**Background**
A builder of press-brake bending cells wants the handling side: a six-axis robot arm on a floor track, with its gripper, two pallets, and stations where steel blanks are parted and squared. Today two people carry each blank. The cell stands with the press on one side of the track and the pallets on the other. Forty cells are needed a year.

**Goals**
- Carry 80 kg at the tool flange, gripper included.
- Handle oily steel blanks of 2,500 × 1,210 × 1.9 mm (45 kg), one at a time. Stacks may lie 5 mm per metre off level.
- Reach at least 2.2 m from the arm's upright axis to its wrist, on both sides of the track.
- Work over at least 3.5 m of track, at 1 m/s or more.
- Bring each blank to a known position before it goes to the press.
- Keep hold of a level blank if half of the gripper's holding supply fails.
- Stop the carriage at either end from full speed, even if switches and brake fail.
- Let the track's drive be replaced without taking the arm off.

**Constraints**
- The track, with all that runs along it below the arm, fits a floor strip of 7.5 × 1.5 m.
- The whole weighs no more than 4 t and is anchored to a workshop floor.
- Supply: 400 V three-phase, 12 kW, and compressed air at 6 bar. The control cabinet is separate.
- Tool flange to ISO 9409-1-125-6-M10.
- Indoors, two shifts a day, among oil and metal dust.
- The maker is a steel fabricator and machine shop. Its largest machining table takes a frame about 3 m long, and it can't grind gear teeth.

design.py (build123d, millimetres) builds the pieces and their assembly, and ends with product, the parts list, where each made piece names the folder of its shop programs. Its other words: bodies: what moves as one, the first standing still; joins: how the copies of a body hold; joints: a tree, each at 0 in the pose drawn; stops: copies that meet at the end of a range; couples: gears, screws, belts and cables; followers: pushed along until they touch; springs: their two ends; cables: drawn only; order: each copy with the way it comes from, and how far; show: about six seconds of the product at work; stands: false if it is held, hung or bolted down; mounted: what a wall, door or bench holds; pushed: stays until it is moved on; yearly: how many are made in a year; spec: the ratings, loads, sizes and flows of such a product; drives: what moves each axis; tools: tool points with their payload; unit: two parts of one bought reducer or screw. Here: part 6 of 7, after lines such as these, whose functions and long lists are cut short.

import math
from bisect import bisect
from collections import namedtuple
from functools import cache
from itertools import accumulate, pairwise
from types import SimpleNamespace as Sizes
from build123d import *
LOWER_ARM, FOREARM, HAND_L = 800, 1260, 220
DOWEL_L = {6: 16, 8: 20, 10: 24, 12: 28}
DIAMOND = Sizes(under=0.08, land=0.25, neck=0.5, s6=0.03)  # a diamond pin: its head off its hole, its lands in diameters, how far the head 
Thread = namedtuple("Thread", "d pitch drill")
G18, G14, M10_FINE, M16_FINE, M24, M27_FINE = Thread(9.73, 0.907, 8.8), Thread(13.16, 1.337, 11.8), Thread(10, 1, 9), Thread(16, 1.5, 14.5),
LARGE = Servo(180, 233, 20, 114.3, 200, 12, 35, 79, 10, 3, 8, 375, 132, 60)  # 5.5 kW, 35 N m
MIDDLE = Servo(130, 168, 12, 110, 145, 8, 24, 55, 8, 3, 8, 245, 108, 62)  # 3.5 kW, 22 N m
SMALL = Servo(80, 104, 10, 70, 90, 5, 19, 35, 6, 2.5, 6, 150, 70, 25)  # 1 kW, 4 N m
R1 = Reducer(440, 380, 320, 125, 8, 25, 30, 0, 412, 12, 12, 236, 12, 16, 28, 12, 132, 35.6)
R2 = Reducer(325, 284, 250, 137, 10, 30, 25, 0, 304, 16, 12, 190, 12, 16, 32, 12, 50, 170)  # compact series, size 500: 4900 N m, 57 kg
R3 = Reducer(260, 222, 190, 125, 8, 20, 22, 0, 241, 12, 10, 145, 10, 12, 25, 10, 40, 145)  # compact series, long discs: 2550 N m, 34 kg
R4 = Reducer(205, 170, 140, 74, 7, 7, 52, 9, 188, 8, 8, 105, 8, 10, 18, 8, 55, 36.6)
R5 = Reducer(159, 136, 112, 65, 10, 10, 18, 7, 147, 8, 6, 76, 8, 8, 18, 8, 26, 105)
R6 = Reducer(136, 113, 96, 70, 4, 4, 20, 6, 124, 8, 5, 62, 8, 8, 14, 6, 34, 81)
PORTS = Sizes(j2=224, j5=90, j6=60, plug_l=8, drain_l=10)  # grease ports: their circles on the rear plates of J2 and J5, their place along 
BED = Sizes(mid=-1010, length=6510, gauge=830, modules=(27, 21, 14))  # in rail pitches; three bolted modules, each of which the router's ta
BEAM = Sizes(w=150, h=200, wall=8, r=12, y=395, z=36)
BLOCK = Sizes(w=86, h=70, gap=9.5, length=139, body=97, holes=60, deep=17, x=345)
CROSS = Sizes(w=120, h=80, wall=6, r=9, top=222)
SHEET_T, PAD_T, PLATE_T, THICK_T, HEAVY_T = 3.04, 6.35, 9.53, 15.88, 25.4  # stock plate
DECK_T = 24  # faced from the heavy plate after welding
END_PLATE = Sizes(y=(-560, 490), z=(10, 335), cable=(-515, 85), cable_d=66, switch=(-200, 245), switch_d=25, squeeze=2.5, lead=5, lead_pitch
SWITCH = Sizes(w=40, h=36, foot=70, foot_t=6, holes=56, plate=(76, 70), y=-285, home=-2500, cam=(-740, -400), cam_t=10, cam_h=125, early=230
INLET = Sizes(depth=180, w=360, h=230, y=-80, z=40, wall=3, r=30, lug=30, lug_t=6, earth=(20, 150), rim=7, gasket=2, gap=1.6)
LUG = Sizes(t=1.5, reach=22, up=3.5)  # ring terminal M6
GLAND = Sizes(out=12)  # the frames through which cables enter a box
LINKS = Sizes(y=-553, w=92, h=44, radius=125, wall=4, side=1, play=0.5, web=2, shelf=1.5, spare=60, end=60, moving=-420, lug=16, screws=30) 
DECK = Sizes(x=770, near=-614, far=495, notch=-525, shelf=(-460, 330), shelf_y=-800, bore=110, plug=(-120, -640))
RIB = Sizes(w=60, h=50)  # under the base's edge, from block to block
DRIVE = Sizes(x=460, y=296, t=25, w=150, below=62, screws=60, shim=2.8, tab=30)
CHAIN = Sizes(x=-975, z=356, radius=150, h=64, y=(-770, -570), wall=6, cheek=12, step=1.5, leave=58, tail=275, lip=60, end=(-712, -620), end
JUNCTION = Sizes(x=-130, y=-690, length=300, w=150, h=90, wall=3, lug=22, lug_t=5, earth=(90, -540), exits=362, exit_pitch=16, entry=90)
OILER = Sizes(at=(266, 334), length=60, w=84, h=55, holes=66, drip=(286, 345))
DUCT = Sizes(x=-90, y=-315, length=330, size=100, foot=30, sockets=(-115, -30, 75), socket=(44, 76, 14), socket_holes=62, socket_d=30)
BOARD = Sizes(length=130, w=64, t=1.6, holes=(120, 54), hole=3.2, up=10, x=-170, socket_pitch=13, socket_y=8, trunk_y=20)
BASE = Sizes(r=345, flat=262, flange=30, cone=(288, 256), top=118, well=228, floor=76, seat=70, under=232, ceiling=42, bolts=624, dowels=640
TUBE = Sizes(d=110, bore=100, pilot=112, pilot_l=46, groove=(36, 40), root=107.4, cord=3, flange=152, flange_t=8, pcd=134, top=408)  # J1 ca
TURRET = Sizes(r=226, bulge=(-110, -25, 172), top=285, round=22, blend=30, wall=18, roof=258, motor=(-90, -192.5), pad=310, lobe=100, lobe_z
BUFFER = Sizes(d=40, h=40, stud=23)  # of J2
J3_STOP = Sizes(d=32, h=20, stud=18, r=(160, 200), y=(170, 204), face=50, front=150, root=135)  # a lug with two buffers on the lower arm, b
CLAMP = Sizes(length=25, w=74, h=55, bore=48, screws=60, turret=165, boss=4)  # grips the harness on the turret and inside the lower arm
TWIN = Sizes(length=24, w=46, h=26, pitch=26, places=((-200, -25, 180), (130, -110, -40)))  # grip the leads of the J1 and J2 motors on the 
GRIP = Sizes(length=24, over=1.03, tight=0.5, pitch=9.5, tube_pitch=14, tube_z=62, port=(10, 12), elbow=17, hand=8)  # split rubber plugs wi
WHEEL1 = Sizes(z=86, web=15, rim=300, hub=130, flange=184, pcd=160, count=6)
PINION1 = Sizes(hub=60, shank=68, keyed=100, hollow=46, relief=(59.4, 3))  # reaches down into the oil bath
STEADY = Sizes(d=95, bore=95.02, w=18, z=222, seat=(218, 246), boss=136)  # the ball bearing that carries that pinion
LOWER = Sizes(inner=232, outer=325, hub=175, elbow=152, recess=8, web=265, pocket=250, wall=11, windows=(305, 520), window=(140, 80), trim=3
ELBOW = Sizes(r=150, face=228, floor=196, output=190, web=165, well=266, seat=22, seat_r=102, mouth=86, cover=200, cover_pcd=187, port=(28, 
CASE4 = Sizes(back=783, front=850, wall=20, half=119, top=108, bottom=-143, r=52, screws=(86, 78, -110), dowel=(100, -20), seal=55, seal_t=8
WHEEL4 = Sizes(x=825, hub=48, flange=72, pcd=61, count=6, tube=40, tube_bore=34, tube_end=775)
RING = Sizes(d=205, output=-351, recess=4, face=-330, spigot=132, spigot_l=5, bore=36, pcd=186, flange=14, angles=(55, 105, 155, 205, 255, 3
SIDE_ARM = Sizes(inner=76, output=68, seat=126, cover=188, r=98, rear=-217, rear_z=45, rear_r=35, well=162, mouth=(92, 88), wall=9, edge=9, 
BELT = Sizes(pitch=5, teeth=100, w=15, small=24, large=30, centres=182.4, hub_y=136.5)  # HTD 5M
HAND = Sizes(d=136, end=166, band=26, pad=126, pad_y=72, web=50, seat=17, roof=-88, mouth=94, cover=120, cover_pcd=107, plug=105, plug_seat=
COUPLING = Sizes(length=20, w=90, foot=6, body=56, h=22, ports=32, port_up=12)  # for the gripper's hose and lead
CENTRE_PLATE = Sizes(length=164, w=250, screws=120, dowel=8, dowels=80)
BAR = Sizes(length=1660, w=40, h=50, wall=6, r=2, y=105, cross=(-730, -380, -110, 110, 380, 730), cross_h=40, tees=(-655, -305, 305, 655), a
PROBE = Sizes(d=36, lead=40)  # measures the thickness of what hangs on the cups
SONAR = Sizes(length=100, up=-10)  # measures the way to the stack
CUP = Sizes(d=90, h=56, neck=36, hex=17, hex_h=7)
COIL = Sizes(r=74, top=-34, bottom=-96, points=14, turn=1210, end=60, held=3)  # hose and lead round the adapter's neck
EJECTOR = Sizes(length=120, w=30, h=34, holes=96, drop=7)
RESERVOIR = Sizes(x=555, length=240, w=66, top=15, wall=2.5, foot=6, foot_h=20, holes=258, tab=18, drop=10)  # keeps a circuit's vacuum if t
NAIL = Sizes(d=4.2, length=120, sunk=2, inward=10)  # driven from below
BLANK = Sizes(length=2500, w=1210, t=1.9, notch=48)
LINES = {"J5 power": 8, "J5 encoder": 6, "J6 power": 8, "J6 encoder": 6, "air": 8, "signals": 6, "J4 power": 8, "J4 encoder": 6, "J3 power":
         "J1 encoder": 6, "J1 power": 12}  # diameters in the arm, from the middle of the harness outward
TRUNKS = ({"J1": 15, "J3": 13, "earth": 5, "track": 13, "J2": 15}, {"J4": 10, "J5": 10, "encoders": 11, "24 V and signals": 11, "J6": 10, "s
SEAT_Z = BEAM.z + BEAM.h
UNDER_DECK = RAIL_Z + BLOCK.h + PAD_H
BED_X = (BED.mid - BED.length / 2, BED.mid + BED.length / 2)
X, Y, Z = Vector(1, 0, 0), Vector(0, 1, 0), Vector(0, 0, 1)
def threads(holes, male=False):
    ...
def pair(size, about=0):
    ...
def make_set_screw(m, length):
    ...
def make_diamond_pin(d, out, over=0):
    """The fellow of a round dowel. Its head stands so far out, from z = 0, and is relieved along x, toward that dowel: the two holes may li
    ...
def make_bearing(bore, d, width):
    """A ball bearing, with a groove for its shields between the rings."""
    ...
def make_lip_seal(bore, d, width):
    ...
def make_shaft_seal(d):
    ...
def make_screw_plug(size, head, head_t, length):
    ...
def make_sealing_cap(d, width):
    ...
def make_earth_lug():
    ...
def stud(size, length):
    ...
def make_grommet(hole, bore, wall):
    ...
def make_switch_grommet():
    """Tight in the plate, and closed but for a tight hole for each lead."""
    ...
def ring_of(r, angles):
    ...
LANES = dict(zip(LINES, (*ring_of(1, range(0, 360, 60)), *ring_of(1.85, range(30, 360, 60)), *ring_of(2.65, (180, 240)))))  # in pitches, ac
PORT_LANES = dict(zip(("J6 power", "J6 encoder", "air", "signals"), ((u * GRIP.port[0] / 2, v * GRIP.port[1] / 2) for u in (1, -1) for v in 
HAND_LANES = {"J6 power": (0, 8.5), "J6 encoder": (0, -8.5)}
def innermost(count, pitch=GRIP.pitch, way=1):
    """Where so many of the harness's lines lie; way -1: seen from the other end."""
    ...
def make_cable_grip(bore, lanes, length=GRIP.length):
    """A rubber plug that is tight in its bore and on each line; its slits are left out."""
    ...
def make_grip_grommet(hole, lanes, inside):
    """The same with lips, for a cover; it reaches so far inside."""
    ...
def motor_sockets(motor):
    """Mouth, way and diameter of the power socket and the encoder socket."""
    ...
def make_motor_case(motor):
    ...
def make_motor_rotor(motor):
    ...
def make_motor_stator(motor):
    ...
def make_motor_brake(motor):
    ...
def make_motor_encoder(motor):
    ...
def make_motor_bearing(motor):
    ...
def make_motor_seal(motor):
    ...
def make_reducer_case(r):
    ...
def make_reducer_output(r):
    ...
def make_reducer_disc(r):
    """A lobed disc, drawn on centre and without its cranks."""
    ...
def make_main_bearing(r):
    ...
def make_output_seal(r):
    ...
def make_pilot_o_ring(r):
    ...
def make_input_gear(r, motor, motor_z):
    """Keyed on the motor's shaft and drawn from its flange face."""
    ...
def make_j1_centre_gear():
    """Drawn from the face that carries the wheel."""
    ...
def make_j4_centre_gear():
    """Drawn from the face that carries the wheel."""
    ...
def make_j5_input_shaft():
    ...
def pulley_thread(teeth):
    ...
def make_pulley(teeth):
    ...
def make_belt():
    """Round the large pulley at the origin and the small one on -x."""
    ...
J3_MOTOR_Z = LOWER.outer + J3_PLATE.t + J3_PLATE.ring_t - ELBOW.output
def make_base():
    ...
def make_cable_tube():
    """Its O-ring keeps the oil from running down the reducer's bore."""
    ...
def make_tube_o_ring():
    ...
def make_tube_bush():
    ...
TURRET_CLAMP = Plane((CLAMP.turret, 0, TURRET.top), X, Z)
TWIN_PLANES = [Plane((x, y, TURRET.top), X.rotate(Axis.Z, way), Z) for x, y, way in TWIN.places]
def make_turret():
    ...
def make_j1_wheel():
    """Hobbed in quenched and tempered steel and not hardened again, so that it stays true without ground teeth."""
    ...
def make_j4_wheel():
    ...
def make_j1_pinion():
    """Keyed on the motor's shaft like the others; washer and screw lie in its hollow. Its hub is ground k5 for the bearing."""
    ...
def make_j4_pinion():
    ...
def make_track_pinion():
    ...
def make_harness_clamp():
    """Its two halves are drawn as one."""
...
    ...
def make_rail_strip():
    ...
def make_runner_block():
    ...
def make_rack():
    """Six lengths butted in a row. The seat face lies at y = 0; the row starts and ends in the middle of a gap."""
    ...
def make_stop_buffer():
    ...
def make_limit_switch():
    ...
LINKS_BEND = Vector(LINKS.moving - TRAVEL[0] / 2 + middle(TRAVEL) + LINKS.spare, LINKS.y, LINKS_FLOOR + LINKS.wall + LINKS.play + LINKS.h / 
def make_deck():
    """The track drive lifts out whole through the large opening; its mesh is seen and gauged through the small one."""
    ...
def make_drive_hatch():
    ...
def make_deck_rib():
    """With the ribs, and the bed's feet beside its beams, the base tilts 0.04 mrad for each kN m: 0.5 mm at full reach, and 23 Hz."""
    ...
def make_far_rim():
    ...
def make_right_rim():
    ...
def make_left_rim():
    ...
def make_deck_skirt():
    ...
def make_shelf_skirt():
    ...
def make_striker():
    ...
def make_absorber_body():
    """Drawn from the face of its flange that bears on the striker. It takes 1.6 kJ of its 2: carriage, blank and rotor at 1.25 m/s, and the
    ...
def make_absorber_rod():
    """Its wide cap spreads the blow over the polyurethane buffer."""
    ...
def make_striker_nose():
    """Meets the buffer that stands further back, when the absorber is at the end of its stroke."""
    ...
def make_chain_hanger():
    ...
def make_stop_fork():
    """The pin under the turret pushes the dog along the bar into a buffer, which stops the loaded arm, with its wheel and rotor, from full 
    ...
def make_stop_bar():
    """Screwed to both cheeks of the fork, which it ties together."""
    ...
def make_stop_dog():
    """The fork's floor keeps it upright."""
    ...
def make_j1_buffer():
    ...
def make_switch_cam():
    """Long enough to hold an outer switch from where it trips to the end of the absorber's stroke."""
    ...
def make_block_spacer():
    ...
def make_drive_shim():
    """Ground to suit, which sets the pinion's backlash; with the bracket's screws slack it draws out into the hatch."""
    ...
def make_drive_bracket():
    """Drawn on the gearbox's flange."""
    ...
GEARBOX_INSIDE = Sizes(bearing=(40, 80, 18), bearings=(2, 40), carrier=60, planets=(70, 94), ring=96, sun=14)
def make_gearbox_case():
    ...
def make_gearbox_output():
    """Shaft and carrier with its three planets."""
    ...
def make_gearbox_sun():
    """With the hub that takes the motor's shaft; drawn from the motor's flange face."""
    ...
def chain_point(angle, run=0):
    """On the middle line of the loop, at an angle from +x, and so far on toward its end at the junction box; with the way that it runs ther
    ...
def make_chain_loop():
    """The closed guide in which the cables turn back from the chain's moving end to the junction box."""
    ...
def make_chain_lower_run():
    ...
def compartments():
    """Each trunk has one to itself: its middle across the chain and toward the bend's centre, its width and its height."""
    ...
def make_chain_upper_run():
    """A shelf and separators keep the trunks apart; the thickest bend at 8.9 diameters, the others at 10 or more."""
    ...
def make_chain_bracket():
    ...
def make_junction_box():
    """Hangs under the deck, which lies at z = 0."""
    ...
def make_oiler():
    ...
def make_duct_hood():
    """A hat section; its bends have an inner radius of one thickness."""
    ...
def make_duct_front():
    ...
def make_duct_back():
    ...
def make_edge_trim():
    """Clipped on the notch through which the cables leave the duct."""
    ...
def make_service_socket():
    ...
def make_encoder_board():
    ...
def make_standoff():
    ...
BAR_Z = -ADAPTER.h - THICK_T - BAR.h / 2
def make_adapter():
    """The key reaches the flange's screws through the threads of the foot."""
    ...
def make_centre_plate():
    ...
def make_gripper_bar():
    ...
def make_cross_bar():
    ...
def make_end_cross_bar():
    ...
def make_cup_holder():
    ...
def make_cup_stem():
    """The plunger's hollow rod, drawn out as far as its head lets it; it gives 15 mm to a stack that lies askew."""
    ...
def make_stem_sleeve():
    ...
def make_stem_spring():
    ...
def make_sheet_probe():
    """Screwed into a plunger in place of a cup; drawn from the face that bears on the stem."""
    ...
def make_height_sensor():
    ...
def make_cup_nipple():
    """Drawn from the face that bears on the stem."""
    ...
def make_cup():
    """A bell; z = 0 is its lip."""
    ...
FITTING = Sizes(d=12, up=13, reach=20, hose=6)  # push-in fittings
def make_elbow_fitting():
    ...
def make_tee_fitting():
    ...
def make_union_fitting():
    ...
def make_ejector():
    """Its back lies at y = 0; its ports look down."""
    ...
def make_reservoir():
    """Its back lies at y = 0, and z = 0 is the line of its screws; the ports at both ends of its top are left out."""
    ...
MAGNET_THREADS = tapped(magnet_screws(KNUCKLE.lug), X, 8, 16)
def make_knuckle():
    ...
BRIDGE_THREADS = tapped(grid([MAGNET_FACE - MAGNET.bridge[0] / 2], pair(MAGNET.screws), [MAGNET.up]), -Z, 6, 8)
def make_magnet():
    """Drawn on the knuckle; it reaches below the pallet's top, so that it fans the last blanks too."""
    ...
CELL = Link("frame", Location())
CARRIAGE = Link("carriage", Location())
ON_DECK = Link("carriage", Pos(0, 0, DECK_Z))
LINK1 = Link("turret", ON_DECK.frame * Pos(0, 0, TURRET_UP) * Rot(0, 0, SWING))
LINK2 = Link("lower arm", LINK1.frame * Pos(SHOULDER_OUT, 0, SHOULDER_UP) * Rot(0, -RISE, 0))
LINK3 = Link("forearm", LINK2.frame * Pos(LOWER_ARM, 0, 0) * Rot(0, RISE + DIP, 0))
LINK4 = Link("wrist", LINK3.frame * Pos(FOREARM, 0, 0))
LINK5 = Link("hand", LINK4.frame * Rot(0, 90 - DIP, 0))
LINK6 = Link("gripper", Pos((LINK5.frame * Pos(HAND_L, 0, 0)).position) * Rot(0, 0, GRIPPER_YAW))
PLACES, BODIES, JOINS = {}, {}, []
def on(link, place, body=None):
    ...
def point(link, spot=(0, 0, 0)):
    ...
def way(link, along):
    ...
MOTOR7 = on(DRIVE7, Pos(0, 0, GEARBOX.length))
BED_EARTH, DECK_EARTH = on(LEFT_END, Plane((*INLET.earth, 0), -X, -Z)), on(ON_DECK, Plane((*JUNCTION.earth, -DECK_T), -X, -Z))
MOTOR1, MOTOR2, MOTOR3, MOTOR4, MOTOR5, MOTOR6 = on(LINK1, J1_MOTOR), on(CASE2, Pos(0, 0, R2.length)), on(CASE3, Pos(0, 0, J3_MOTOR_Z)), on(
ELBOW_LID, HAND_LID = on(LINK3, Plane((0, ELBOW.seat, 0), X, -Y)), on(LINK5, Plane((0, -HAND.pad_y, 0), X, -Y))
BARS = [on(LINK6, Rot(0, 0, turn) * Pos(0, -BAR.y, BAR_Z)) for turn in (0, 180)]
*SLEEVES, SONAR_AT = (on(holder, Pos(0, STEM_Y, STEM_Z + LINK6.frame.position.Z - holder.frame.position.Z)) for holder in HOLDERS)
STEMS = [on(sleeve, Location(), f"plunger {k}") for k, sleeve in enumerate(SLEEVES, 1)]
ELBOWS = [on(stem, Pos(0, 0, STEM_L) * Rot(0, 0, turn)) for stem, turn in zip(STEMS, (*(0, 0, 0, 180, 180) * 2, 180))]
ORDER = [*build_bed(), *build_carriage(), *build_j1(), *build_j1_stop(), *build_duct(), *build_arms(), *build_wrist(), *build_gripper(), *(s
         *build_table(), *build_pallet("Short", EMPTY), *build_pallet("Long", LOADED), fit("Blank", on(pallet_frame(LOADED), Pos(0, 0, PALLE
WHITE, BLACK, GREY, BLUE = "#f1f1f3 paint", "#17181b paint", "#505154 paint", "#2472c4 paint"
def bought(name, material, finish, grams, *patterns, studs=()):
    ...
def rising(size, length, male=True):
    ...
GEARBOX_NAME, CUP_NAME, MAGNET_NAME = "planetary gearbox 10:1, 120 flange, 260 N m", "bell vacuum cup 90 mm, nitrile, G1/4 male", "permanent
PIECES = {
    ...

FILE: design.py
    "Coupling": bought("bulkhead block with an 8 mm push-in air coupling and an M12 socket", "PA6", "#d8d8da plastic", 60),
    "Hand plug": bought("blanking plug M16x1.5, head 30", "PA6", "#d8d8da plastic", 5, studs=stud(M16_FINE, 8)),
    "Port plug": bought("blanking plug M24 for a lifting eye, head 44", "steel", "blackened steel", 105, studs=stud(M24, 16)),
    "J2 buffer": bought("rubber buffer 40 x 40 M8, one stud 23 mm", "rubber", "black rubber", 85, studs=stud(Thread(8, 1.25, 6.8), 23)),
    "Elbow grommet": bought("split rubber grommet for a 54 hole that grips eight lines", "rubber", "black rubber", 60), "Hand grommet": bought("split rubber grommet for a 36 hole that grips two lines", "rubber", "#d8d8da rubber", 18),
    "Wrist bush": bought("split rubber cable grip for a 30 hole and four lines", "rubber", "#d8d8da rubber", 10),
    "Motor pulley": bought("timing pulley HTD 5M, 24 teeth, 15 wide, bore 19 with keyway", "steel", "steel", 150, pulley_thread(BELT.small)),
    "Reducer pulley": bought("timing pulley HTD 5M, 30 teeth, 15 wide, bore 19 with keyway", "steel", "steel", 290, pulley_thread(BELT.large)),
    "J5 belt": bought("timing belt HTD 5M, 15 wide, endless, 500 long, 100 teeth", "rubber", "black rubber", 30),
    "Ejector": bought("compact vacuum ejector 24 V with valves, non-return valve, filter and vacuum switch", "PA6", "black plastic", 260),
    "Vacuum reservoir": bought("vacuum reservoir 0.87 litre, 66 x 66 x 240, with feet and a port for 6 mm tube at either end, one plugged", "aluminium", "#141416 anodised aluminium", 500),
    "Suction cup": bought(CUP_NAME, "rubber NBR", "#ffa412 rubber", 95), "Cup nipple": bought(CUP_NAME, "aluminium", "#0c4a2a paint", 12, studs=[rising(G14, 10)]),
    "Hose elbow": bought("push-in elbow G1/8, 6 mm tube", "PBT", "black plastic", 10, studs=stud(G18, 5)),
    "Hose tee": bought("push-in tee for 6 mm tube, on an M5 stud", "brass", "chrome", 26, studs=stud(Thread(5, 0.8, 4.2), 5)),
    "Hose union": bought("push-in union for 6 mm tube, on an M5 stud", "brass", "chrome", 22, studs=stud(Thread(5, 0.8, 4.2), 5)),
    "Magnet": bought(MAGNET_NAME, "ferrite", "#101012 paint", 10000, MAGNET_THREADS, BRIDGE_THREADS), "Magnet rods": bought(MAGNET_NAME, "stainless steel", "stainless steel", 1200),
    "Ball unit": bought("ball transfer unit 15, press-in 24, 50 kg", "steel", "blackened steel", 49),
    "Nail": bought(f"nail {NAIL.d} x {NAIL.length}, flat head, steel", "steel", "steel", 13),
    "Blank": {**bought(f"steel blank {BLANK.length} x {BLANK.w} x {BLANK.t}, notched for bending", "steel", "#303134 steel", 45000), "prop": True}}
for name, holes in (("Sleeper", SLEEPER_THREADS), ("End sleeper", END_SLEEPER_THREADS)):
    PIECES[name]["threads"] = threads(holes)
for name, finish in (("Countersunk screw M6x16", WHITE), ("Button screw M6x16", "blackened steel"), ("Countersunk screw M6x60", "stainless steel"), ("Set screw M12x25", "zinc steel")):
    PIECES[name]["finish"] = finish


# ---------------------------------------------------------------- Cables and hoses
# Supply, from the control cabinet, which holds the fuses and is left out, as are press and fence; all of it enters at the inlet box and reaches the junction box through trough and chain:
#   400 V three-phase, 12 kVA: seven servo drives, each with a screened cable of its own. Large motors 14 A (42 A peak) on 4 mm2, middle 10 A (30 A) on 2.5 mm2, small 3 A (9 A) on 1 mm2.
#   24 V, 10 A: seven brake outputs of 1.1 A at most, on two cores of each motor's power cable; limit switches, oiler, service sockets, ejector valves, vacuum switches, sheet probe and height sensor.
#   24 V, 0.2 A: the encoder board, which makes the encoders' 5 V, backs up their turn counters from its cell, and passes each encoder's own RS-485 pair on to its drive.
#   Signals: the 24 V trunk has 25 cores, which also carry the gripper's valves and sensors, the oiler, and the pendant's data and both channels of its stop and enabling buttons.
#   Earth: a core to each motor, a lead to the bed and one to the deck.
#   Air, 6 bar: junction box, arm, coupling on the hand, first ejector, second ejector.
# The stop buttons of cabinet and pendant and the two outer limit switches open the drives' safe-torque-off inputs and the brake supply. The middle switch is the track's home.
# The outer switches trip 230 mm before the absorbers, which stop the carriage from full speed even if switch and brake fail; the controller uses the 3900 mm between the switches.
# The height sensor slows the gripper above the stack. If the probe finds two blanks on the cups, they are laid back and peeled again.
# The arm's cables are made for torsion, and are gripped on both sides of each joint, so that no plug is pulled: in the foot of the J1 tube, on the turret, in the lower arm, in the elbow cover, in the wrist ring,
# in the wrist's wall and in the hand cover. 750 mm hang free round J2, they cross J3 on its axis, and J4 twists the 900 mm from the elbow cover to the wrist ring.
# The gripper's hose and lead lie beside the wrist in a slack bow, which J5 takes up at the ends of its range.
CABLES = []
CHAIN_LANES = {name: room[:2] for name, room in compartments().items()}
ROUND_LANES = dict(zip(("supply air", "J6", "J5", "J4", "J1", "J3", "track", "J2", "24 V and signals", "encoders", "earth"), (*ring_of(21, row(8, 45, 180)), *ring_of(6.5, (30, 150, 270)))))
WRIST_GREY, EARTH = "#d8d8da rubber", "#8fb82a plastic"


def cable(d, *points, finish="black rubber"):
    CABLES.append({"d": d, "finish": finish, "through": [[link.body, point(link, spot), way(link, along)] for link, spot, along in points]})


def bundle(lane, *stations, lanes=LANES):
    """One cable's points in a bundle; a station is its link, the bundle's middle and way, the way across it, and the pitch of its lanes."""
    u, v = lanes[lane]
    return [(link, Vector(spot) + (side * u + Vector(along).normalized().cross(side) * v) * pitch, along) for link, spot, along, side, pitch in stations]


def plug(link, motor, k):
    mouth, out, _ = motor_sockets(motor)[k]
    return link, mouth, -out


EXITS = ("encoders", "socket 0", "socket 1", "socket 2", "J1 power", "J3 power", "air", "J6 power", "J2 power", "signals", "J5 power", "J4 power", "oiler", "track", "earth")
EXIT_XS = dict(zip(EXITS, row(len(EXITS), JUNCTION.exit_pitch, JUNCTION.x)))
JUNCTION_WALL, UNDER_RIB = JUNCTION.y + JUNCTION.w / 2 + GLAND.out, UNDER_DECK - RIB.h - 14
from_junction = lambda name: [(CARRIAGE, (EXIT_XS[name], y, JUNCTION.exits), Y) for y in (JUNCTION_WALL, -BED.gauge / 2)]  # side by side over the chain and the near rail
to_junction = lambda name: [(link, spot, -along) for link, spot, along in from_junction(name)[::-1]]
UP_THE_DECK = [(CARRIAGE, (0, -110, 295), Y, X, GRIP.tube_pitch), (ON_DECK, (0, 0, -DECK_T), Z, X, GRIP.tube_pitch)]
J1_TUBE = [*((ON_DECK, (0, 0, GRIP.tube_z + z), Z, X, GRIP.tube_pitch) for z in (0, GRIP.length)), (LINK1, (0, 0, TURRET.top - 15), Z, X, GRIP.tube_pitch)]
through_twin = lambda n, k: [(LINK1, TWIN_PLANES[n].from_local_coords((x, pair(TWIN.pitch)[1 - k], TWIN.h / 2)), TWIN_PLANES[n].x_dir) for x in pair(TWIN.length)]
through_clamp = lambda link, plane: [(link, plane.from_local_coords((x, 0, CLAMP.h / 2)), X, -Z, GRIP.pitch) for x in pair(CLAMP.length)]
TO_LOWER_ARM = [(LINK1, (70, 0, 340), X, -Z, 11), *through_clamp(LINK1, TURRET_CLAMP),
                (LINK2, (250, 10, -30), (0.6, 0.15, -0.8), Vector(-0.8, 0, -0.6), 10), (LINK2, (285, 95, -85), Y, -Z, 10), (LINK2, (LOWER.windows[0] - 10, 228, 0), (0.5, 1, 0.1), -Z, 10), *through_clamp(LINK2, ARM_CLAMP)]
TO_FOREARM = [(LINK2, (LOWER.windows[1] + 5, 238, 0), (0.4, -1, 0), -Z, 10), (LINK2, (560, 150, 110), (0, -1, 0.6), X, 10), (LINK2, (640, -25, 130), (1, -0.7, -0.4), Y, 10), (LINK2, (745, -55, 30), (1, 0, -0.7), Y, 10),
              *((LINK3, (0, ELBOW.seat + y, 0), Y, X, GRIP.pitch) for y in (-10, GRIP.elbow)), (LINK3, (90, 105, 0), X, -Y, 10), (LINK3, (360, 52, 0), X, -Y, 10), (LINK3, (500, 40, 0), X, -Y, 10)]
J4_TUBE = [(LINK3, (650, 36, 10), X, -Y, 10), (LINK3, (WHEEL4.tube_end - 15, 0, 0), X, -Y, GRIP.pitch), *((LINK4, (x, 0, 0), X, -Y, GRIP.pitch) for x in (RING.output, RING.face + RING.spigot_l))]
through_port = lambda lane: [(LINK4, (SIDE_ARM.port + PORT_LANES[lane][0], y, PORT_LANES[lane][1]), -Y) for y in (-64, -84)]


def board_socket(k):
    """The sockets of the encoder board stand in a row; the first takes the trunk."""
    return Vector(BOARD.x + (k - 3.5) * BOARD.socket_pitch, DUCT.y + (BOARD.socket_y if k else BOARD.trunk_y), BOARD.up + BOARD.t + 7)


def from_board(k):
    socket, x, z = board_socket(k), (k - 3.5) * 9, 12
    return [(ON_DECK, socket, Z), (ON_DECK, socket + Vector(40, -10 - 3 * k, 45), X), (ON_DECK, (x - 45, DUCT.y - 20, 35), (1, 0, -0.4)), (ON_DECK, (x, -BASE.flat, z), Y), (ON_DECK, (x, -75, z), Y)]


def under_deck(k):
    x = (k - 3.5) * 7
    return [*from_board(k)[:-1], (ON_DECK, (x, -66, 19), Y), (ON_DECK, (x, -20, -25), -Z)]


for n, (axis, link, motor) in enumerate((("J1", MOTOR1, LARGE), ("J2", MOTOR2, LARGE), ("J3", MOTOR3, MIDDLE), ("J4", MOTOR4, SMALL), ("J5", MOTOR5, SMALL), ("J6", MOTOR6, SMALL)), 1):
    for k, use in enumerate(("power", "encoder")):
        lane, end = f"{axis} {use}", plug(link, motor, k)
        mouth = end[1]
        start = [*(from_board(n) if k else [*from_junction(lane), *bundle(lane, *UP_THE_DECK)]), *bundle(lane, *J1_TUBE)]
        route = {"J1": [(LINK1, (-75 - 10 * k, 20 * k - 34, 325), -X), *through_twin(0, k), (LINK1, (-265 - 20 * k, -100, 345), (0, -1, 0.8)), (link, (0, -125 - 12 * k, 130), (0.6, 0.2, 1)),
                        (link, (mouth.X + 5, -105, mouth.Z - 20), (1, 0.4, 0.3)), (link, mouth + Vector(52, -50, 0), Y)],
                 "J2": [(LINK1, (45 + 10 * k, -52 - 10 * k, 322 + 16 * k), (1, -0.5 - k, 0)), *through_twin(1, k), (link, mouth + Vector(48, -46, 0), Y)],
                 "J3": [*bundle(lane, *TO_LOWER_ARM), (LINK2, (LOWER.windows[1], LOWER.outer, 20 * k - 10), (0.5, 1, 0)), (link, (mouth.X + 60, 0, mouth.Z - 60), (-0.3, 0, 1))],
                 "J4": [*bundle(lane, *TO_LOWER_ARM, *TO_FOREARM), (link, mouth + Vector(38, 0, 38), -Z)],
                 "J5": bundle(lane, *TO_LOWER_ARM, *TO_FOREARM, *J4_TUBE), "J6": bundle(lane, *TO_LOWER_ARM, *TO_FOREARM, *J4_TUBE)}[axis]
        if axis == "J6":
            z = PORT_LANES[lane][1]
            route += [*through_port(lane), (LINK4, (-215, -112, z - 10), X), (LINK4, (-50, -116, z - 10), X), (link, mouth + X * 36, -X)]
        cable(LINES[lane], *start, *route, end, finish=WRIST_GREY if axis == "J6" else "black rubber")


def ejector_port(bar, x):
    return bar, (x, BAR.w / 2 + EJECTOR.w / 2, -EJECTOR.drop - EJECTOR.h / 2)


def coil(drop):
    """Over three turns round the adapter's neck, which tighten or open by one turn as J6 runs to its ends."""
    points = []
    for n in range(COIL.points):
        share = n / (COIL.points - 1)
        out = X.rotate(Axis.Z, COIL.end + COIL.turn * (share - 1))
        points.append((on(LINK6, Location(), "hand") if n < COIL.held else LINK6, out * COIL.r + Z * (COIL.top + (COIL.bottom - COIL.top) * share - drop), Z.cross(out) - Z * 0.04))
    return points

for k, lane in enumerate(("air", "signals")):
    d, x, side = LINES[lane], 8 + 12 * k, pair(COUPLING.ports)[k]
    port = lambda along: (HAND_LID, (along, side, SHEET_T + COUPLING.port_up), X)
    cable(d, *from_junction(lane), *bundle(lane, *UP_THE_DECK, *J1_TUBE, *TO_LOWER_ARM, *TO_FOREARM, *J4_TUBE), *through_port(lane), (LINK4, (-200, -124 - 10 * k, 70 - 10 * k), X),
          (LINK4, (-80, -114 - 10 * k, 75 + 5 * k), X), port(COUPLING_XS[0] - 22), port(COUPLING_XS[0]), finish=WRIST_GREY)
    cable(d, port(COUPLING_XS[1]), (LINK5, (150, -88, side), X), (LINK5, (HAND_L - 10, -94, side / 2), X), *coil(9 * k), (LINK6, (-70 - 12 * k, 160, -125), (-0.2, 0.3, -1)),
          (LINK6, (-55 - 12 * k, 150, -215), (0.2, -0.6, -1)), (LINK6, (-x - 12, 105, -245), (0.3, -1, 0)), (*ejector_port(BARS[1], x), Z))
    cable(d, (*ejector_port(BARS[1], -x), -Z), (LINK6, (x, 0, BAR_Z - 75), -Y), (*ejector_port(BARS[0], x), Z))
cable(5, (STEMS[-1], (0, PROBE.d / 2, PROBE.lead - CUP.hex_h - CUP.h), Y), (BARS[0], (-85, 65, -105), (1, -1, 0.3)), (*ejector_port(BARS[0], -57), Z))
cable(5, (SONAR_AT, Z * (SONAR.up + SONAR.length), Z), (BARS[1], (-155, 80, 35), -Y), (BARS[1], (-155, 55, -20), -Z), (BARS[1], (-100, 50, -85), X), (*ejector_port(BARS[1], -57), Z))

# Vacuum: each ejector feeds the cup at the middle of its bar, and two pairs of cups that lie across from each other. Eleven cups hold 3.3 kN at -60 kPa; either circuit alone holds three times the blank, round its middle.
# A cup that finds no sheet is shut off by the flow valve in its plunger.
# If the air fails, the ejectors' non-return valves close, and the reservoirs hold the blank until it is set down.
HOSE_Z = BAR.h / 2 + FITTING.up
for b, bar in enumerate(BARS):
    elbow = lambda k: (ELBOWS[k], (FITTING.reach, 0, FITTING.up), -X)
    for side, (outer, inner), cups in ((-1, BAR.tees[:2], (0, 1)), (1, BAR.tees[:1:-1], (4, 3))):
        tee = lambda x, end: (bar, (x + end * side * FITTING.reach, 0, HOSE_Z), X * side)
        crossed = (side > 0) != b
        start = [(*ejector_port(BARS[1 - b], -side * 34), -Z), (bar, (side * 65, BAR.y, -62 - 8 * b), (side * 0.6, -1, 0))] if crossed else [(*ejector_port(bar, side * 34), -Z)]
        cable(FITTING.hose, *start, (bar, (side * 120, 42, -52), X * side), (bar, (side * 175, 32, 10), (side, 0, 1.5)), (bar, (side * 225, 12, HOSE_Z), (side, -0.3, 0)), tee(inner, -1))
        cable(FITTING.hose, tee(inner, 1), tee(outer, -1))
        cable(FITTING.hose, tee(outer, 1), elbow(5 * b + cups[0]))
        cable(FITTING.hose, (bar, (inner, -FITTING.reach, HOSE_Z), -Y), elbow(5 * b + cups[1]))
    cable(FITTING.hose, (*ejector_port(bar, 57), -Z), (bar, (70, -10, -52), -Y), (bar, (85, -52, -5), Z), elbow(5 * b + 2))
    cable(FITTING.hose, (bar, (BAR.tees[3 * b], FITTING.reach, HOSE_Z), Y), (bar, (BAR.tees[3 * b], (BAR.w + RESERVOIR.w) / 2, RESERVOIR.top - RESERVOIR.drop), -Z))
cable(FITTING.hose, (BARS[0], (BAR.tees[-1], FITTING.reach, HOSE_Z), Y), (BARS[0], (BAR.cross[-1] + 10, 48, HOSE_Z), X), (ELBOWS[-1], (FITTING.reach, 0, FITTING.up), -X))

# Carriage: the track motor, the encoders' trunk, the oiler and the service sockets.
MOTOR7_SOCKETS = [plug(MOTOR7, MIDDLE, k) for k in (0, 1)]
cable(TRUNKS[0]["track"], *from_junction("track"), (CARRIAGE, (130, -265, 335), (1, 0.2, -0.1)), *((CARRIAGE, (x, -245, UNDER_RIB), X) for x in (BLOCK.x - RIB.w, DRIVE.x + 60)), (MOTOR7, MOTOR7_SOCKETS[0][1] + Vector(70, 0, 70), -Z), MOTOR7_SOCKETS[0])
cable(6, *under_deck(7), (CARRIAGE, (130, -130, 335), (1, -0.8, -0.1)), *((CARRIAGE, (x, -215, UNDER_RIB), X) for x in (BLOCK.x - RIB.w, DRIVE.x + 60)), (MOTOR7, MOTOR7_SOCKETS[1][1] + Vector(40, 0, 40), -Z), MOTOR7_SOCKETS[1])
cable(TRUNKS[1]["encoders"], *under_deck(0), (CARRIAGE, (-85, -50, 325), (-1, -0.5, 0)), *to_junction("encoders"))
cable(6, (ON_DECK, (*OILER.at, 0), -Z), (ON_DECK, (*OILER.at, -DECK_T - 3), -Z), (CARRIAGE, (OILER.at[0] - 45, OILER.at[1] - 8, 352), -X), (CARRIAGE, (130, 200, 365), -Y), (CARRIAGE, (70, -120, 372), (-0.4, -1, 0)), *to_junction("oiler"))
for k, (socket, x) in enumerate(zip(DUCT.sockets, (-9, 0, 9))):
    back = Vector(DUCT.x + socket, DUCT.y - DUCT.size / 2 + 12, DUCT.size / 2)
    over_board = [(ON_DECK, back + Vector(22, 45, 25), (1, 0.3, 0)), (ON_DECK, (x - 45, DUCT.y + 10, 62), (1, 0, -0.6))] if socket < 0 else []
    cable(6, (ON_DECK, back, Y), *over_board, (ON_DECK, (x, -BASE.flat + 5, 26), Y), (ON_DECK, (x, -80, 26), Y), (ON_DECK, (x, -36, -20), -Z), (CARRIAGE, (2 * x - 60, -120, 358), (-0.8, -1, 0)), *to_junction(f"socket {k}"))
lug_end = lambda link: (link, (LUG.reach, 0, LUG.up), X)
cable(5, lug_end(DECK_EARTH), (CARRIAGE, (EXIT_XS["earth"] + 20, JUNCTION.earth[1] - 14, JUNCTION.exits + 8), (-1, -0.8, -0.3)), to_junction("earth")[-1], finish=EARTH)
cable(5, lug_end(BED_EARTH), (BED_EARTH, (70, 0, 60), Z), (BED_EARTH, (70, 0, INLET.depth - INLET.wall), Z), finish=EARTH)

# Bed: the trunks lie in the trough as far as the chain's fixed end, run through chain and loop, and are gripped at both ends of the chain; the limit switches are wired along the top of the near beam.
INLET_SIDE, INLET_X = INLET.y - INLET.w / 2 - GLAND.out, BED_X[0] - THICK_T - 102
FROM_INLET = [*((CELL, (INLET_X, y, END_PLATE.cable[1]), -Y, X, 1) for y in (INLET_SIDE, -420)), *((CELL, (x, *END_PLATE.cable), X, Y, 1) for x in (BED_X[0] - THICK_T - 5, BED_X[0] + 5))]
TRUNK_WAY = [(link, spot, along, Y, 1) for link, spot, along in (
    (CELL, (BED_X[0] + 300, LINKS.y, LINKS_BEND.Z - LINKS.radius), X),
    *((CARRIAGE, LINKS_BEND + Z.rotate(Axis.Y, -angle) * -LINKS.radius, X.rotate(Axis.Y, -angle)) for angle in range(0, 181, 45)), (CARRIAGE, (LINKS.moving - LINKS.end / 2, LINKS.y, LINKS_BEND.Z + LINKS.radius), -X),
    *((CARRIAGE, *where) for where in (chain_point(270, -CHAIN.lip), *map(chain_point, (270, 225, 180, 135, 90, CHAIN.leave)), chain_point(CHAIN.leave, CHAIN.tail + 60))),
    (CARRIAGE, (JUNCTION.x - JUNCTION.length / 2 - GLAND.out, JUNCTION.y, UNDER_DECK - 0.75 * JUNCTION.h), X))]
for name, d in (TRUNKS[0] | TRUNKS[1]).items():
    cable(d, *bundle(name, *FROM_INLET, lanes=ROUND_LANES), *bundle(name, *TRUNK_WAY, lanes=CHAIN_LANES), finish=EARTH if name == "earth" else "black rubber")
for k, x in enumerate(SWITCH_XS):
    y, z, entry = -INSIDE - BEAM.r - END_PLATE.lead_pitch * (k + 1), SEAT_Z + 3, END_PLATE.switch[0] + END_PLATE.lead_pitch * (1 - k)
    cable(END_PLATE.lead, (CELL, (x - SWITCH.w / 2, SWITCH.y, CROSS.top + 22), -X), (CELL, (x - 160, y, z), -X), (CELL, (BED_X[0] + 260, y, z), -X),
          *((CELL, (BED_X[0] + past, entry, END_PLATE.switch[1]), -X) for past in (10, -THICK_T - 10)), (CELL, (BED_X[0] - INLET.depth - THICK_T + INLET.wall, entry, END_PLATE.switch[1] - 20), -X))


if __name__ == "__main__":
    assembly = Compound(children=[
        *[place * piece for piece in [make_beam()] for place in PLACES["Beam"]],  # Beam
        *[place * piece for piece in [make_middle_beam()] for place in PLACES["Middle beam"]],  # Middle beam
        *[place * piece for piece in [make_right_beam()] for place in PLACES["Right beam"]],  # Right beam
        *[place * piece for piece in [make_joint_plate()] for place in PLACES["Joint plate"]],  # Joint plate
        PLACES["Left guard"][0] * make_left_guard(),  # Left guard-1
        PLACES["Middle guard"][0] * make_middle_guard(),  # Middle guard-1
        PLACES["Right guard"][0] * make_right_guard(),  # Right guard-1
        *[place * piece for piece in [make_floor_ledge()] for place in PLACES["Floor ledge"]],  # Floor ledge
        *[place * piece for piece in [make_cross_member()] for place in PLACES["Cross member"]],  # Cross member
        PLACES["Left stop member"][0] * make_left_stop_member(),  # Left stop member-1
        PLACES["Right stop member"][0] * make_right_stop_member(),  # Right stop member-1
        *[place * piece for piece in [make_sleeper()] for place in PLACES["Sleeper"]],  # Sleeper
        *[place * piece for piece in [make_end_sleeper()] for place in PLACES["End sleeper"]],  # End sleeper
        PLACES["Near seat"][0] * make_near_seat(),  # Near seat-1
        PLACES["Near middle seat"][0] * make_near_middle_seat(),  # Near middle seat-1
        PLACES["Near right seat"][0] * make_near_right_seat(),  # Near right seat-1
        PLACES["Far left seat"][0] * make_far_left_seat(),  # Far left seat-1
        PLACES["Far seat"][0] * make_far_seat(),  # Far seat-1
        PLACES["Far right seat"][0] * make_far_right_seat(),  # Far right seat-1
        *[place * piece for piece in [make_wear_strip()] for place in PLACES["Wear strip"]],  # Wear strip
        *[place * piece for piece in [make_conduit()] for place in PLACES["Conduit"]],  # Conduit
        PLACES["Trough"][0] * make_trough(),  # Trough-1
        PLACES["Middle trough"][0] * make_middle_trough(),  # Middle trough-1
        PLACES["Right trough"][0] * make_right_trough(),  # Right trough-1
        PLACES["Left floor sheet"][0] * make_left_floor_sheet(),  # Left floor sheet-1
        *[place * piece for piece in [make_window_bar()] for place in PLACES["Window bar"]],  # Window bar
        *[place * piece for piece in [make_switch_plate()] for place in PLACES["Switch plate"]],  # Switch plate
        PLACES["End lid"][0] * make_end_lid(),  # End lid-1
        PLACES["Middle floor sheet"][0] * make_middle_floor_sheet(),  # Middle floor sheet-1
        PLACES["Right floor sheet"][0] * make_right_floor_sheet(),  # Right floor sheet-1
        PLACES["Joint strip"][0] * make_joint_strip(),  # Joint strip-1
        *[place * piece for piece in [make_stop_block()] for place in PLACES["Stop block"]],  # Stop block
        *[place * piece for piece in [make_stop_buffer()] for place in PLACES["Stop buffer"]],  # Stop buffer
        *[place * piece for piece in [make_floor_plate()] for place in PLACES["Floor plate"]],  # Floor plate
        *[place * piece for piece in [make_foot_plate()] for place in PLACES["Foot plate"]],  # Foot plate
        *[place * piece for piece in [make_levelling_screw()] for place in PLACES["Levelling screw"]],  # Levelling screw
        *[place * piece for piece in [make_levelling_nut()] for place in PLACES["Levelling nut"]],  # Levelling nut
        *[place * piece for piece in [make_anchor_rod()] for place in PLACES["Anchor rod"]],  # Anchor rod
        *[place * piece for piece in [make_near_pad()] for place in PLACES["Near pad"]],  # Near pad
        *[place * piece for piece in [make_far_pad()] for place in PLACES["Far pad"]],  # Far pad
        *[place * piece for piece in [make_rail()] for place in PLACES["Rail"]],  # Rail
        *[place * piece for piece in [make_rail_strip()] for place in PLACES["Rail strip"]],  # Rail strip
        PLACES["Rack"][0] * make_rack(),  # Rack-1
        *[place * piece for piece in [make_limit_switch()] for place in PLACES["Limit switch"]],  # Limit switch
        PLACES["Track gearbox case"][0] * make_gearbox_case(),  # Track gearbox case-1
        *[place * piece for piece in [make_bearing(*GEARBOX_INSIDE.bearing)] for place in PLACES["Track gearbox bearing"]],  # Track gearbox bearing
        PLACES["Track gearbox output"][0] * make_gearbox_output(),  # Track gearbox output-1
        PLACES["Track gearbox sun"][0] * make_gearbox_sun(),  # Track gearbox sun-1
        *[place * piece for piece in [make_motor_case(MIDDLE)] for place in PLACES["Middle motor case"]],  # Middle motor case
        *[place * piece for piece in [make_motor_stator(MIDDLE)] for place in PLACES["Middle motor stator"]],  # Middle motor stator
        *[place * piece for piece in [make_motor_brake(MIDDLE)] for place in PLACES["Middle motor brake"]],  # Middle motor brake
        *[place * piece for piece in [make_motor_encoder(MIDDLE)] for place in PLACES["Middle motor encoder"]],  # Middle motor encoder
        *[place * piece for piece in [make_motor_bearing(MIDDLE)] for place in PLACES["Middle motor bearing"]],  # Middle motor bearing
        *[place * piece for piece in [make_motor_seal(MIDDLE)] for place in PLACES["Middle motor seal"]],  # Middle motor seal
        *[place * piece for piece in [make_motor_rotor(MIDDLE)] for place in PLACES["Middle motor rotor"]],  # Middle motor rotor
        PLACES["Drive bracket"][0] * make_drive_bracket(),  # Drive bracket-1
        PLACES["Track pinion"][0] * make_track_pinion(),  # Track pinion-1
        PLACES["Deck"][0] * make_deck(),  # Deck-1
        *[place * piece for piece in [make_deck_rib()] for place in PLACES["Deck rib"]],  # Deck rib
        PLACES["Drive hatch"][0] * make_drive_hatch(),  # Drive hatch-1
        PLACES["Far rim"][0] * make_far_rim(),  # Far rim-1
        PLACES["Deck skirt"][0] * make_deck_skirt(),  # Deck skirt-1
        PLACES["Shelf skirt"][0] * make_shelf_skirt(),  # Shelf skirt-1
        PLACES["Left rim"][0] * make_left_rim(),  # Left rim-1
        PLACES["Right rim"][0] * make_right_rim(),  # Right rim-1
        *[place * piece for piece in [make_striker()] for place in PLACES["Striker"]],  # Striker
        *[place * piece for piece in [make_absorber_body()] for place in PLACES["Absorber body"]],  # Absorber body
        *[place * piece for piece in [make_absorber_rod()] for place in PLACES["Absorber rod"]],  # Absorber rod
        PLACES["Switch cam"][0] * make_switch_cam(),  # Switch cam-1
        PLACES["Striker nose"][0] * make_striker_nose(),  # Striker nose-1
        PLACES["Chain hanger"][0] * make_chain_hanger(),  # Chain hanger-1
        PLACES["Drive shim"][0] * make_drive_shim(),  # Drive shim-1
        PLACES["Junction box"][0] * make_junction_box(),  # Junction box-1
        *[place * piece for piece in [make_earth_lug()] for place in PLACES["Earth lug"]],  # Earth lug
        PLACES["Deck grommet"][0] * make_grommet(DECK.bore, DECK.bore - 6, DECK_T),  # Deck grommet-1
        PLACES["Trunk grommet"][0] * make_grommet(END_PLATE.cable_d, END_PLATE.cable_d - 6, THICK_T),  # Trunk grommet-1
        PLACES["Switch grommet"][0] * make_switch_grommet(),  # Switch grommet-1
        *[place * piece for piece in [make_runner_block()] for place in PLACES["Runner block"]],  # Runner block
        *[place * piece for piece in [make_block_spacer()] for place in PLACES["Block spacer"]],  # Block spacer
        PLACES["Left end plate"][0] * make_left_end_plate(),  # Left end plate-1
        PLACES["Inlet box"][0] * make_inlet_box(),  # Inlet box-1
        PLACES["Inlet gasket"][0] * make_inlet_gasket(),  # Inlet gasket-1
        PLACES["Right end plate"][0] * make_right_end_plate(),  # Right end plate-1
        PLACES["Chain loop"][0] * make_chain_loop(),  # Chain loop-1
        PLACES["Chain lower run"][0] * make_chain_lower_run(),  # Chain lower run-1
        PLACES["Chain upper run"][0] * make_chain_upper_run(),  # Chain upper run-1
        PLACES["Chain bracket"][0] * make_chain_bracket(),  # Chain bracket-1
        PLACES["Deck plug"][0] * make_screw_plug(M24, 76, 5, 16),  # Deck plug-1
        PLACES["Oiler"][0] * make_oiler(),  # Oiler-1
        *[place * piece for piece in [make_motor_case(LARGE)] for place in PLACES["Large motor case"]],  # Large motor case
        *[place * piece for piece in [make_motor_stator(LARGE)] for place in PLACES["Large motor stator"]],  # Large motor stator
        *[place * piece for piece in [make_motor_brake(LARGE)] for place in PLACES["Large motor brake"]],  # Large motor brake
        *[place * piece for piece in [make_motor_encoder(LARGE)] for place in PLACES["Large motor encoder"]],  # Large motor encoder
        *[place * piece for piece in [make_motor_bearing(LARGE)] for place in PLACES["Large motor bearing"]],  # Large motor bearing
        *[place * piece for piece in [make_motor_seal(LARGE)] for place in PLACES["Large motor seal"]],  # Large motor seal
        *[place * piece for piece in [make_motor_rotor(LARGE)] for place in PLACES["Large motor rotor"]],  # Large motor rotor
        PLACES["J1 pinion"][0] * make_j1_pinion(),  # J1 pinion-1
        PLACES["J1 pinion bearing"][0] * make_bearing(PINION1.hub, STEADY.d, STEADY.w),  # J1 pinion bearing-1
        PLACES["J1 reducer case"][0] * make_reducer_case(R1),  # J1 reducer case-1
        *[place * piece for piece in [make_main_bearing(R1)] for place in PLACES["J1 reducer bearing"]],  # J1 reducer bearing
        PLACES["J1 reducer seal"][0] * make_output_seal(R1),  # J1 reducer seal-1
        PLACES["J1 reducer O-ring"][0] * make_pilot_o_ring(R1),  # J1 reducer O-ring-1
        PLACES["J1 reducer output"][0] * make_reducer_output(R1),  # J1 reducer output-1
        *[place * piece for piece in [make_reducer_disc(R1)] for place in PLACES["J1 reducer disc"]],  # J1 reducer disc
        PLACES["J1 centre gear"][0] * make_j1_centre_gear(),  # J1 centre gear-1
        PLACES["J1 wheel"][0] * make_j1_wheel(),  # J1 wheel-1
        PLACES["Turret"][0] * make_turret(),  # Turret-1
        PLACES["Base"][0] * make_base(),  # Base-1
        PLACES["Cable tube"][0] * make_cable_tube(),  # Cable tube-1
        PLACES["Tube O-ring"][0] * make_tube_o_ring(),  # Tube O-ring-1
        PLACES["J1 wheel bearing"][0] * make_bearing(WHEEL1.hub, TURRET.bearing, 18),  # J1 wheel bearing-1
        PLACES["J1 tube seal"][0] * make_lip_seal(TUBE.d - 1, TURRET.bearing + 0.3, 14),  # J1 tube seal-1
        PLACES["Tube bush"][0] * make_tube_bush(),  # Tube bush-1
        PLACES["Tube grip"][0] * make_cable_grip(TUBE.bore, innermost(14, GRIP.tube_pitch)),  # Tube grip-1
        *[place * piece for piece in [make_screw_plug(M16_FINE, 21, 3, 12)] for place in PLACES["Oil plug"]],  # Oil plug
        *[place * piece for piece in [make_buffer(BUFFER)] for place in PLACES["J2 buffer"]],  # J2 buffer
        PLACES["Stop fork"][0] * make_stop_fork(),  # Stop fork-1
        PLACES["Stop dog"][0] * make_stop_dog(),  # Stop dog-1
        PLACES["Stop bar"][0] * make_stop_bar(),  # Stop bar-1
        *[place * piece for piece in [make_j1_buffer()] for place in PLACES["J1 buffer"]],  # J1 buffer
        *[place * piece for piece in [make_harness_clamp()] for place in PLACES["Harness clamp"]],  # Harness clamp
        *[place * piece for piece in [make_cable_grip(CLAMP.bore, innermost(10), CLAMP.length)] for place in PLACES["Clamp insert"]],  # Clamp insert
        *[place * piece for piece in [make_twin_clamp()] for place in PLACES["Twin clamp"]],  # Twin clamp
        *[place * piece for piece in [make_set_screw(M16_FINE.d, PORTS.drain_l)] for place in PLACES["Drain plug"]],  # Drain plug
        PLACES["Duct hood"][0] * make_duct_hood(),  # Duct hood-1
        PLACES["Duct front"][0] * make_duct_front(),  # Duct front-1
        PLACES["Duct back"][0] * make_duct_back(),  # Duct back-1
        PLACES["Edge trim"][0] * make_edge_trim(),  # Edge trim-1
        *[place * piece for piece in [make_service_socket()] for place in PLACES["Service socket"]],  # Service socket
        *[place * piece for piece in [make_standoff()] for place in PLACES["Standoff"]],  # Standoff
        PLACES["Encoder board"][0] * make_encoder_board(),  # Encoder board-1
        PLACES["J2 reducer case"][0] * make_reducer_case(R2),  # J2 reducer case-1
        *[place * piece for piece in [make_main_bearing(R2)] for place in PLACES["J2 reducer bearing"]],  # J2 reducer bearing
        PLACES["J2 reducer seal"][0] * make_output_seal(R2),  # J2 reducer seal-1
        PLACES["J2 reducer O-ring"][0] * make_pilot_o_ring(R2),  # J2 reducer O-ring-1
        PLACES["J2 reducer output"][0] * make_reducer_output(R2),  # J2 reducer output-1
        *[place * piece for piece in [make_reducer_disc(R2)] for place in PLACES["J2 reducer disc"]],  # J2 reducer disc
        PLACES["J2 input gear"][0] * make_input_gear(R2, LARGE, R2.length),  # J2 input gear-1
        PLACES["Lower arm"][0] * make_lower_arm(),  # Lower arm-1
        *[place * piece for piece in [make_window_trim()] for place in PLACES["Window trim"]],  # Window trim
        *[place * piece for piece in [make_buffer(J3_STOP)] for place in PLACES["J3 buffer"]],  # J3 buffer
        PLACES["Shoulder cover"][0] * make_shoulder_cover(),  # Shoulder cover-1
        PLACES["J3 reducer case"][0] * make_reducer_case(R3),  # J3 reducer case-1
        *[place * piece for piece in [make_main_bearing(R3)] for place in PLACES["J3 reducer bearing"]],  # J3 reducer bearing
        PLACES["J3 reducer seal"][0] * make_output_seal(R3),  # J3 reducer seal-1
        PLACES["J3 reducer O-ring"][0] * make_pilot_o_ring(R3),  # J3 reducer O-ring-1
        PLACES["J3 reducer output"][0] * make_reducer_output(R3),  # J3 reducer output-1
        *[place * piece for piece in [make_reducer_disc(R3)] for place in PLACES["J3 reducer disc"]],  # J3 reducer disc
        PLACES["J3 motor plate"][0] * make_j3_motor_plate(),  # J3 motor plate-1
        PLACES["Motor ring"][0] * make_motor_ring(),  # Motor ring-1
        PLACES["J3 input gear"][0] * make_input_gear(R3, MIDDLE, J3_MOTOR_Z),  # J3 input gear-1
        *[place * piece for piece in [make_set_screw(M10_FINE.d, PORTS.plug_l)] for place in PLACES["Grease plug"]],  # Grease plug
        PLACES["J3 sealing cap"][0] * make_sealing_cap(R3.bore, 7),  # J3 sealing cap-1
        PLACES["Forearm"][0] * make_forearm(),  # Forearm-1
        PLACES["Elbow cover"][0] * make_elbow_cover(),  # Elbow cover-1

        PLACES["Elbow grommet"][0] * make_grip_grommet(ELBOW.grommet, innermost(8, way=-1), GRIP.elbow),  # Elbow grommet-1
        PLACES["Port plug"][0] * make_screw_plug(M24, 44, 5, 16),  # Port plug-1
        *[place * piece for piece in [make_motor_case(SMALL)] for place in PLACES["Small motor case"]],  # Small motor case
        *[place * piece for piece in [make_motor_stator(SMALL)] for place in PLACES["Small motor stator"]],  # Small motor stator
        *[place * piece for piece in [make_motor_brake(SMALL)] for place in PLACES["Small motor brake"]],  # Small motor brake
        *[place * piece for piece in [make_motor_encoder(SMALL)] for place in PLACES["Small motor encoder"]],  # Small motor encoder
        *[place * piece for piece in [make_motor_bearing(SMALL)] for place in PLACES["Small motor bearing"]],  # Small motor bearing
        *[place * piece for piece in [make_motor_seal(SMALL)] for place in PLACES["Small motor seal"]],  # Small motor seal
        *[place * piece for piece in [make_motor_rotor(SMALL)] for place in PLACES["Small motor rotor"]],  # Small motor rotor
        PLACES["J4 pinion"][0] * make_j4_pinion(),  # J4 pinion-1
        PLACES["J4 gear case"][0] * make_j4_gear_case(),  # J4 gear case-1
        PLACES["J4 tube seal"][0] * make_lip_seal(WHEEL4.tube - 0.8, CASE4.seal + 0.3, CASE4.seal_t),  # J4 tube seal-1
        PLACES["J4 reducer case"][0] * make_reducer_case(R4),  # J4 reducer case-1
        *[place * piece for piece in [make_main_bearing(R4)] for place in PLACES["J4 reducer bearing"]],  # J4 reducer bearing
        PLACES["J4 reducer seal"][0] * make_output_seal(R4),  # J4 reducer seal-1
        PLACES["J4 reducer O-ring"][0] * make_pilot_o_ring(R4),  # J4 reducer O-ring-1
        PLACES["J4 reducer output"][0] * make_reducer_output(R4),  # J4 reducer output-1
        *[place * piece for piece in [make_reducer_disc(R4)] for place in PLACES["J4 reducer disc"]],  # J4 reducer disc
        PLACES["J4 centre gear"][0] * make_j4_centre_gear(),  # J4 centre gear-1
        PLACES["J4 wheel"][0] * make_j4_wheel(),  # J4 wheel-1
        PLACES["J4 tube bush"][0] * make_j4_tube_bush(),  # J4 tube bush-1
        PLACES["J5 motor plate"][0] * make_j5_motor_plate(),  # J5 motor plate-1
        PLACES["Motor pulley"][0] * make_pulley(BELT.small),  # Motor pulley-1
        PLACES["Reducer pulley"][0] * make_pulley(BELT.large),  # Reducer pulley-1
        PLACES["J5 belt"][0] * make_belt(),  # J5 belt-1
        PLACES["J6 input gear"][0] * make_input_gear(R6, SMALL, R6.length),  # J6 input gear-1
        PLACES["J6 reducer case"][0] * make_reducer_case(R6),  # J6 reducer case-1
        *[place * piece for piece in [make_main_bearing(R6)] for place in PLACES["J6 reducer bearing"]],  # J6 reducer bearing
        PLACES["J6 reducer seal"][0] * make_output_seal(R6),  # J6 reducer seal-1
        PLACES["J6 reducer O-ring"][0] * make_pilot_o_ring(R6),  # J6 reducer O-ring-1
        PLACES["J6 reducer output"][0] * make_reducer_output(R6),  # J6 reducer output-1
        *[place * piece for piece in [make_reducer_disc(R6)] for place in PLACES["J6 reducer disc"]],  # J6 reducer disc
        PLACES["Wrist ring"][0] * make_wrist_ring(),  # Wrist ring-1
        PLACES["Ring grip"][0] * make_cable_grip(RING.bore, innermost(6)),  # Ring grip-1
        PLACES["Wrist body"][0] * make_wrist_body(),  # Wrist body-1
        PLACES["J5 reducer case"][0] * make_reducer_case(R5),  # J5 reducer case-1
        *[place * piece for piece in [make_main_bearing(R5)] for place in PLACES["J5 reducer bearing"]],  # J5 reducer bearing
        PLACES["J5 reducer seal"][0] * make_output_seal(R5),  # J5 reducer seal-1
        PLACES["J5 reducer O-ring"][0] * make_pilot_o_ring(R5),  # J5 reducer O-ring-1
        PLACES["J5 reducer output"][0] * make_reducer_output(R5),  # J5 reducer output-1
        *[place * piece for piece in [make_reducer_disc(R5)] for place in PLACES["J5 reducer disc"]],  # J5 reducer disc
        PLACES["J5 input shaft"][0] * make_j5_input_shaft(),  # J5 input shaft-1
        PLACES["J5 input seal"][0] * make_shaft_seal(R5.bore),  # J5 input seal-1
        PLACES["Wrist bush"][0] * make_wrist_bush(),  # Wrist bush-1
        PLACES["Belt cover"][0] * make_belt_cover(),  # Belt cover-1
        PLACES["Hand"][0] * make_hand(),  # Hand-1
        PLACES["Hand cover"][0] * make_hand_cover(),  # Hand cover-1
        PLACES["Hand grommet"][0] * make_grip_grommet(HAND.grommet, HAND_LANES, GRIP.hand),  # Hand grommet-1
        PLACES["Coupling"][0] * make_coupling(),  # Coupling-1
        PLACES["Hand plug"][0] * make_screw_plug(M16_FINE, 30, 3, 8),  # Hand plug-1
        PLACES["Tool flange"][0] * make_tool_flange(),  # Tool flange-1
        *[place * piece for piece in [make_cross_bar()] for place in PLACES["Cross bar"]],  # Cross bar
        *[place * piece for piece in [make_end_cross_bar()] for place in PLACES["End cross bar"]],  # End cross bar
        *[place * piece for piece in [make_gripper_bar()] for place in PLACES["Gripper bar"]],  # Gripper bar
        *[place * piece for piece in [make_ejector()] for place in PLACES["Ejector"]],  # Ejector
        *[place * piece for piece in [make_reservoir()] for place in PLACES["Vacuum reservoir"]],  # Vacuum reservoir
        *[place * piece for piece in [make_tee_fitting()] for place in PLACES["Hose tee"]],  # Hose tee
        PLACES["Hose union"][0] * make_union_fitting(),  # Hose union-1
        *[place * piece for piece in [make_cup_stem()] for place in PLACES["Cup stem"]],  # Cup stem
        *[place * piece for piece in [make_stem_sleeve()] for place in PLACES["Stem sleeve"]],  # Stem sleeve
        *[place * piece for piece in [make_stem_spring()] for place in PLACES["Stem spring"]],  # Stem spring
        PLACES["Sheet probe"][0] * make_sheet_probe(),  # Sheet probe-1
        PLACES["Height sensor"][0] * make_height_sensor(),  # Height sensor-1
        *[place * piece for piece in [make_cup_nipple()] for place in PLACES["Cup nipple"]],  # Cup nipple
        *[place * piece for piece in [make_cup()] for place in PLACES["Suction cup"]],  # Suction cup
        *[place * piece for piece in [make_cup_holder()] for place in PLACES["Cup holder"]],  # Cup holder
        *[place * piece for piece in [make_elbow_fitting()] for place in PLACES["Hose elbow"]],  # Hose elbow
        PLACES["Adapter"][0] * make_adapter(),  # Adapter-1
        PLACES["Centre plate"][0] * make_centre_plate(),  # Centre plate-1
        PLACES["Diamond pin"][0] * make_diamond_pin(CENTRE_PLATE.dowel, BAR.wall),  # Diamond pin-1
        *[place * piece for piece in [make_diamond_pin(10, DOWEL_L[10] / 2, DIAMOND.s6)] for place in PLACES["Large diamond pin"]],  # Large diamond pin
        *[place * piece for piece in [make_knuckle()] for place in PLACES["Knuckle"]],  # Knuckle
        *[place * piece for piece in [make_magnet()] for place in PLACES["Magnet"]],  # Magnet
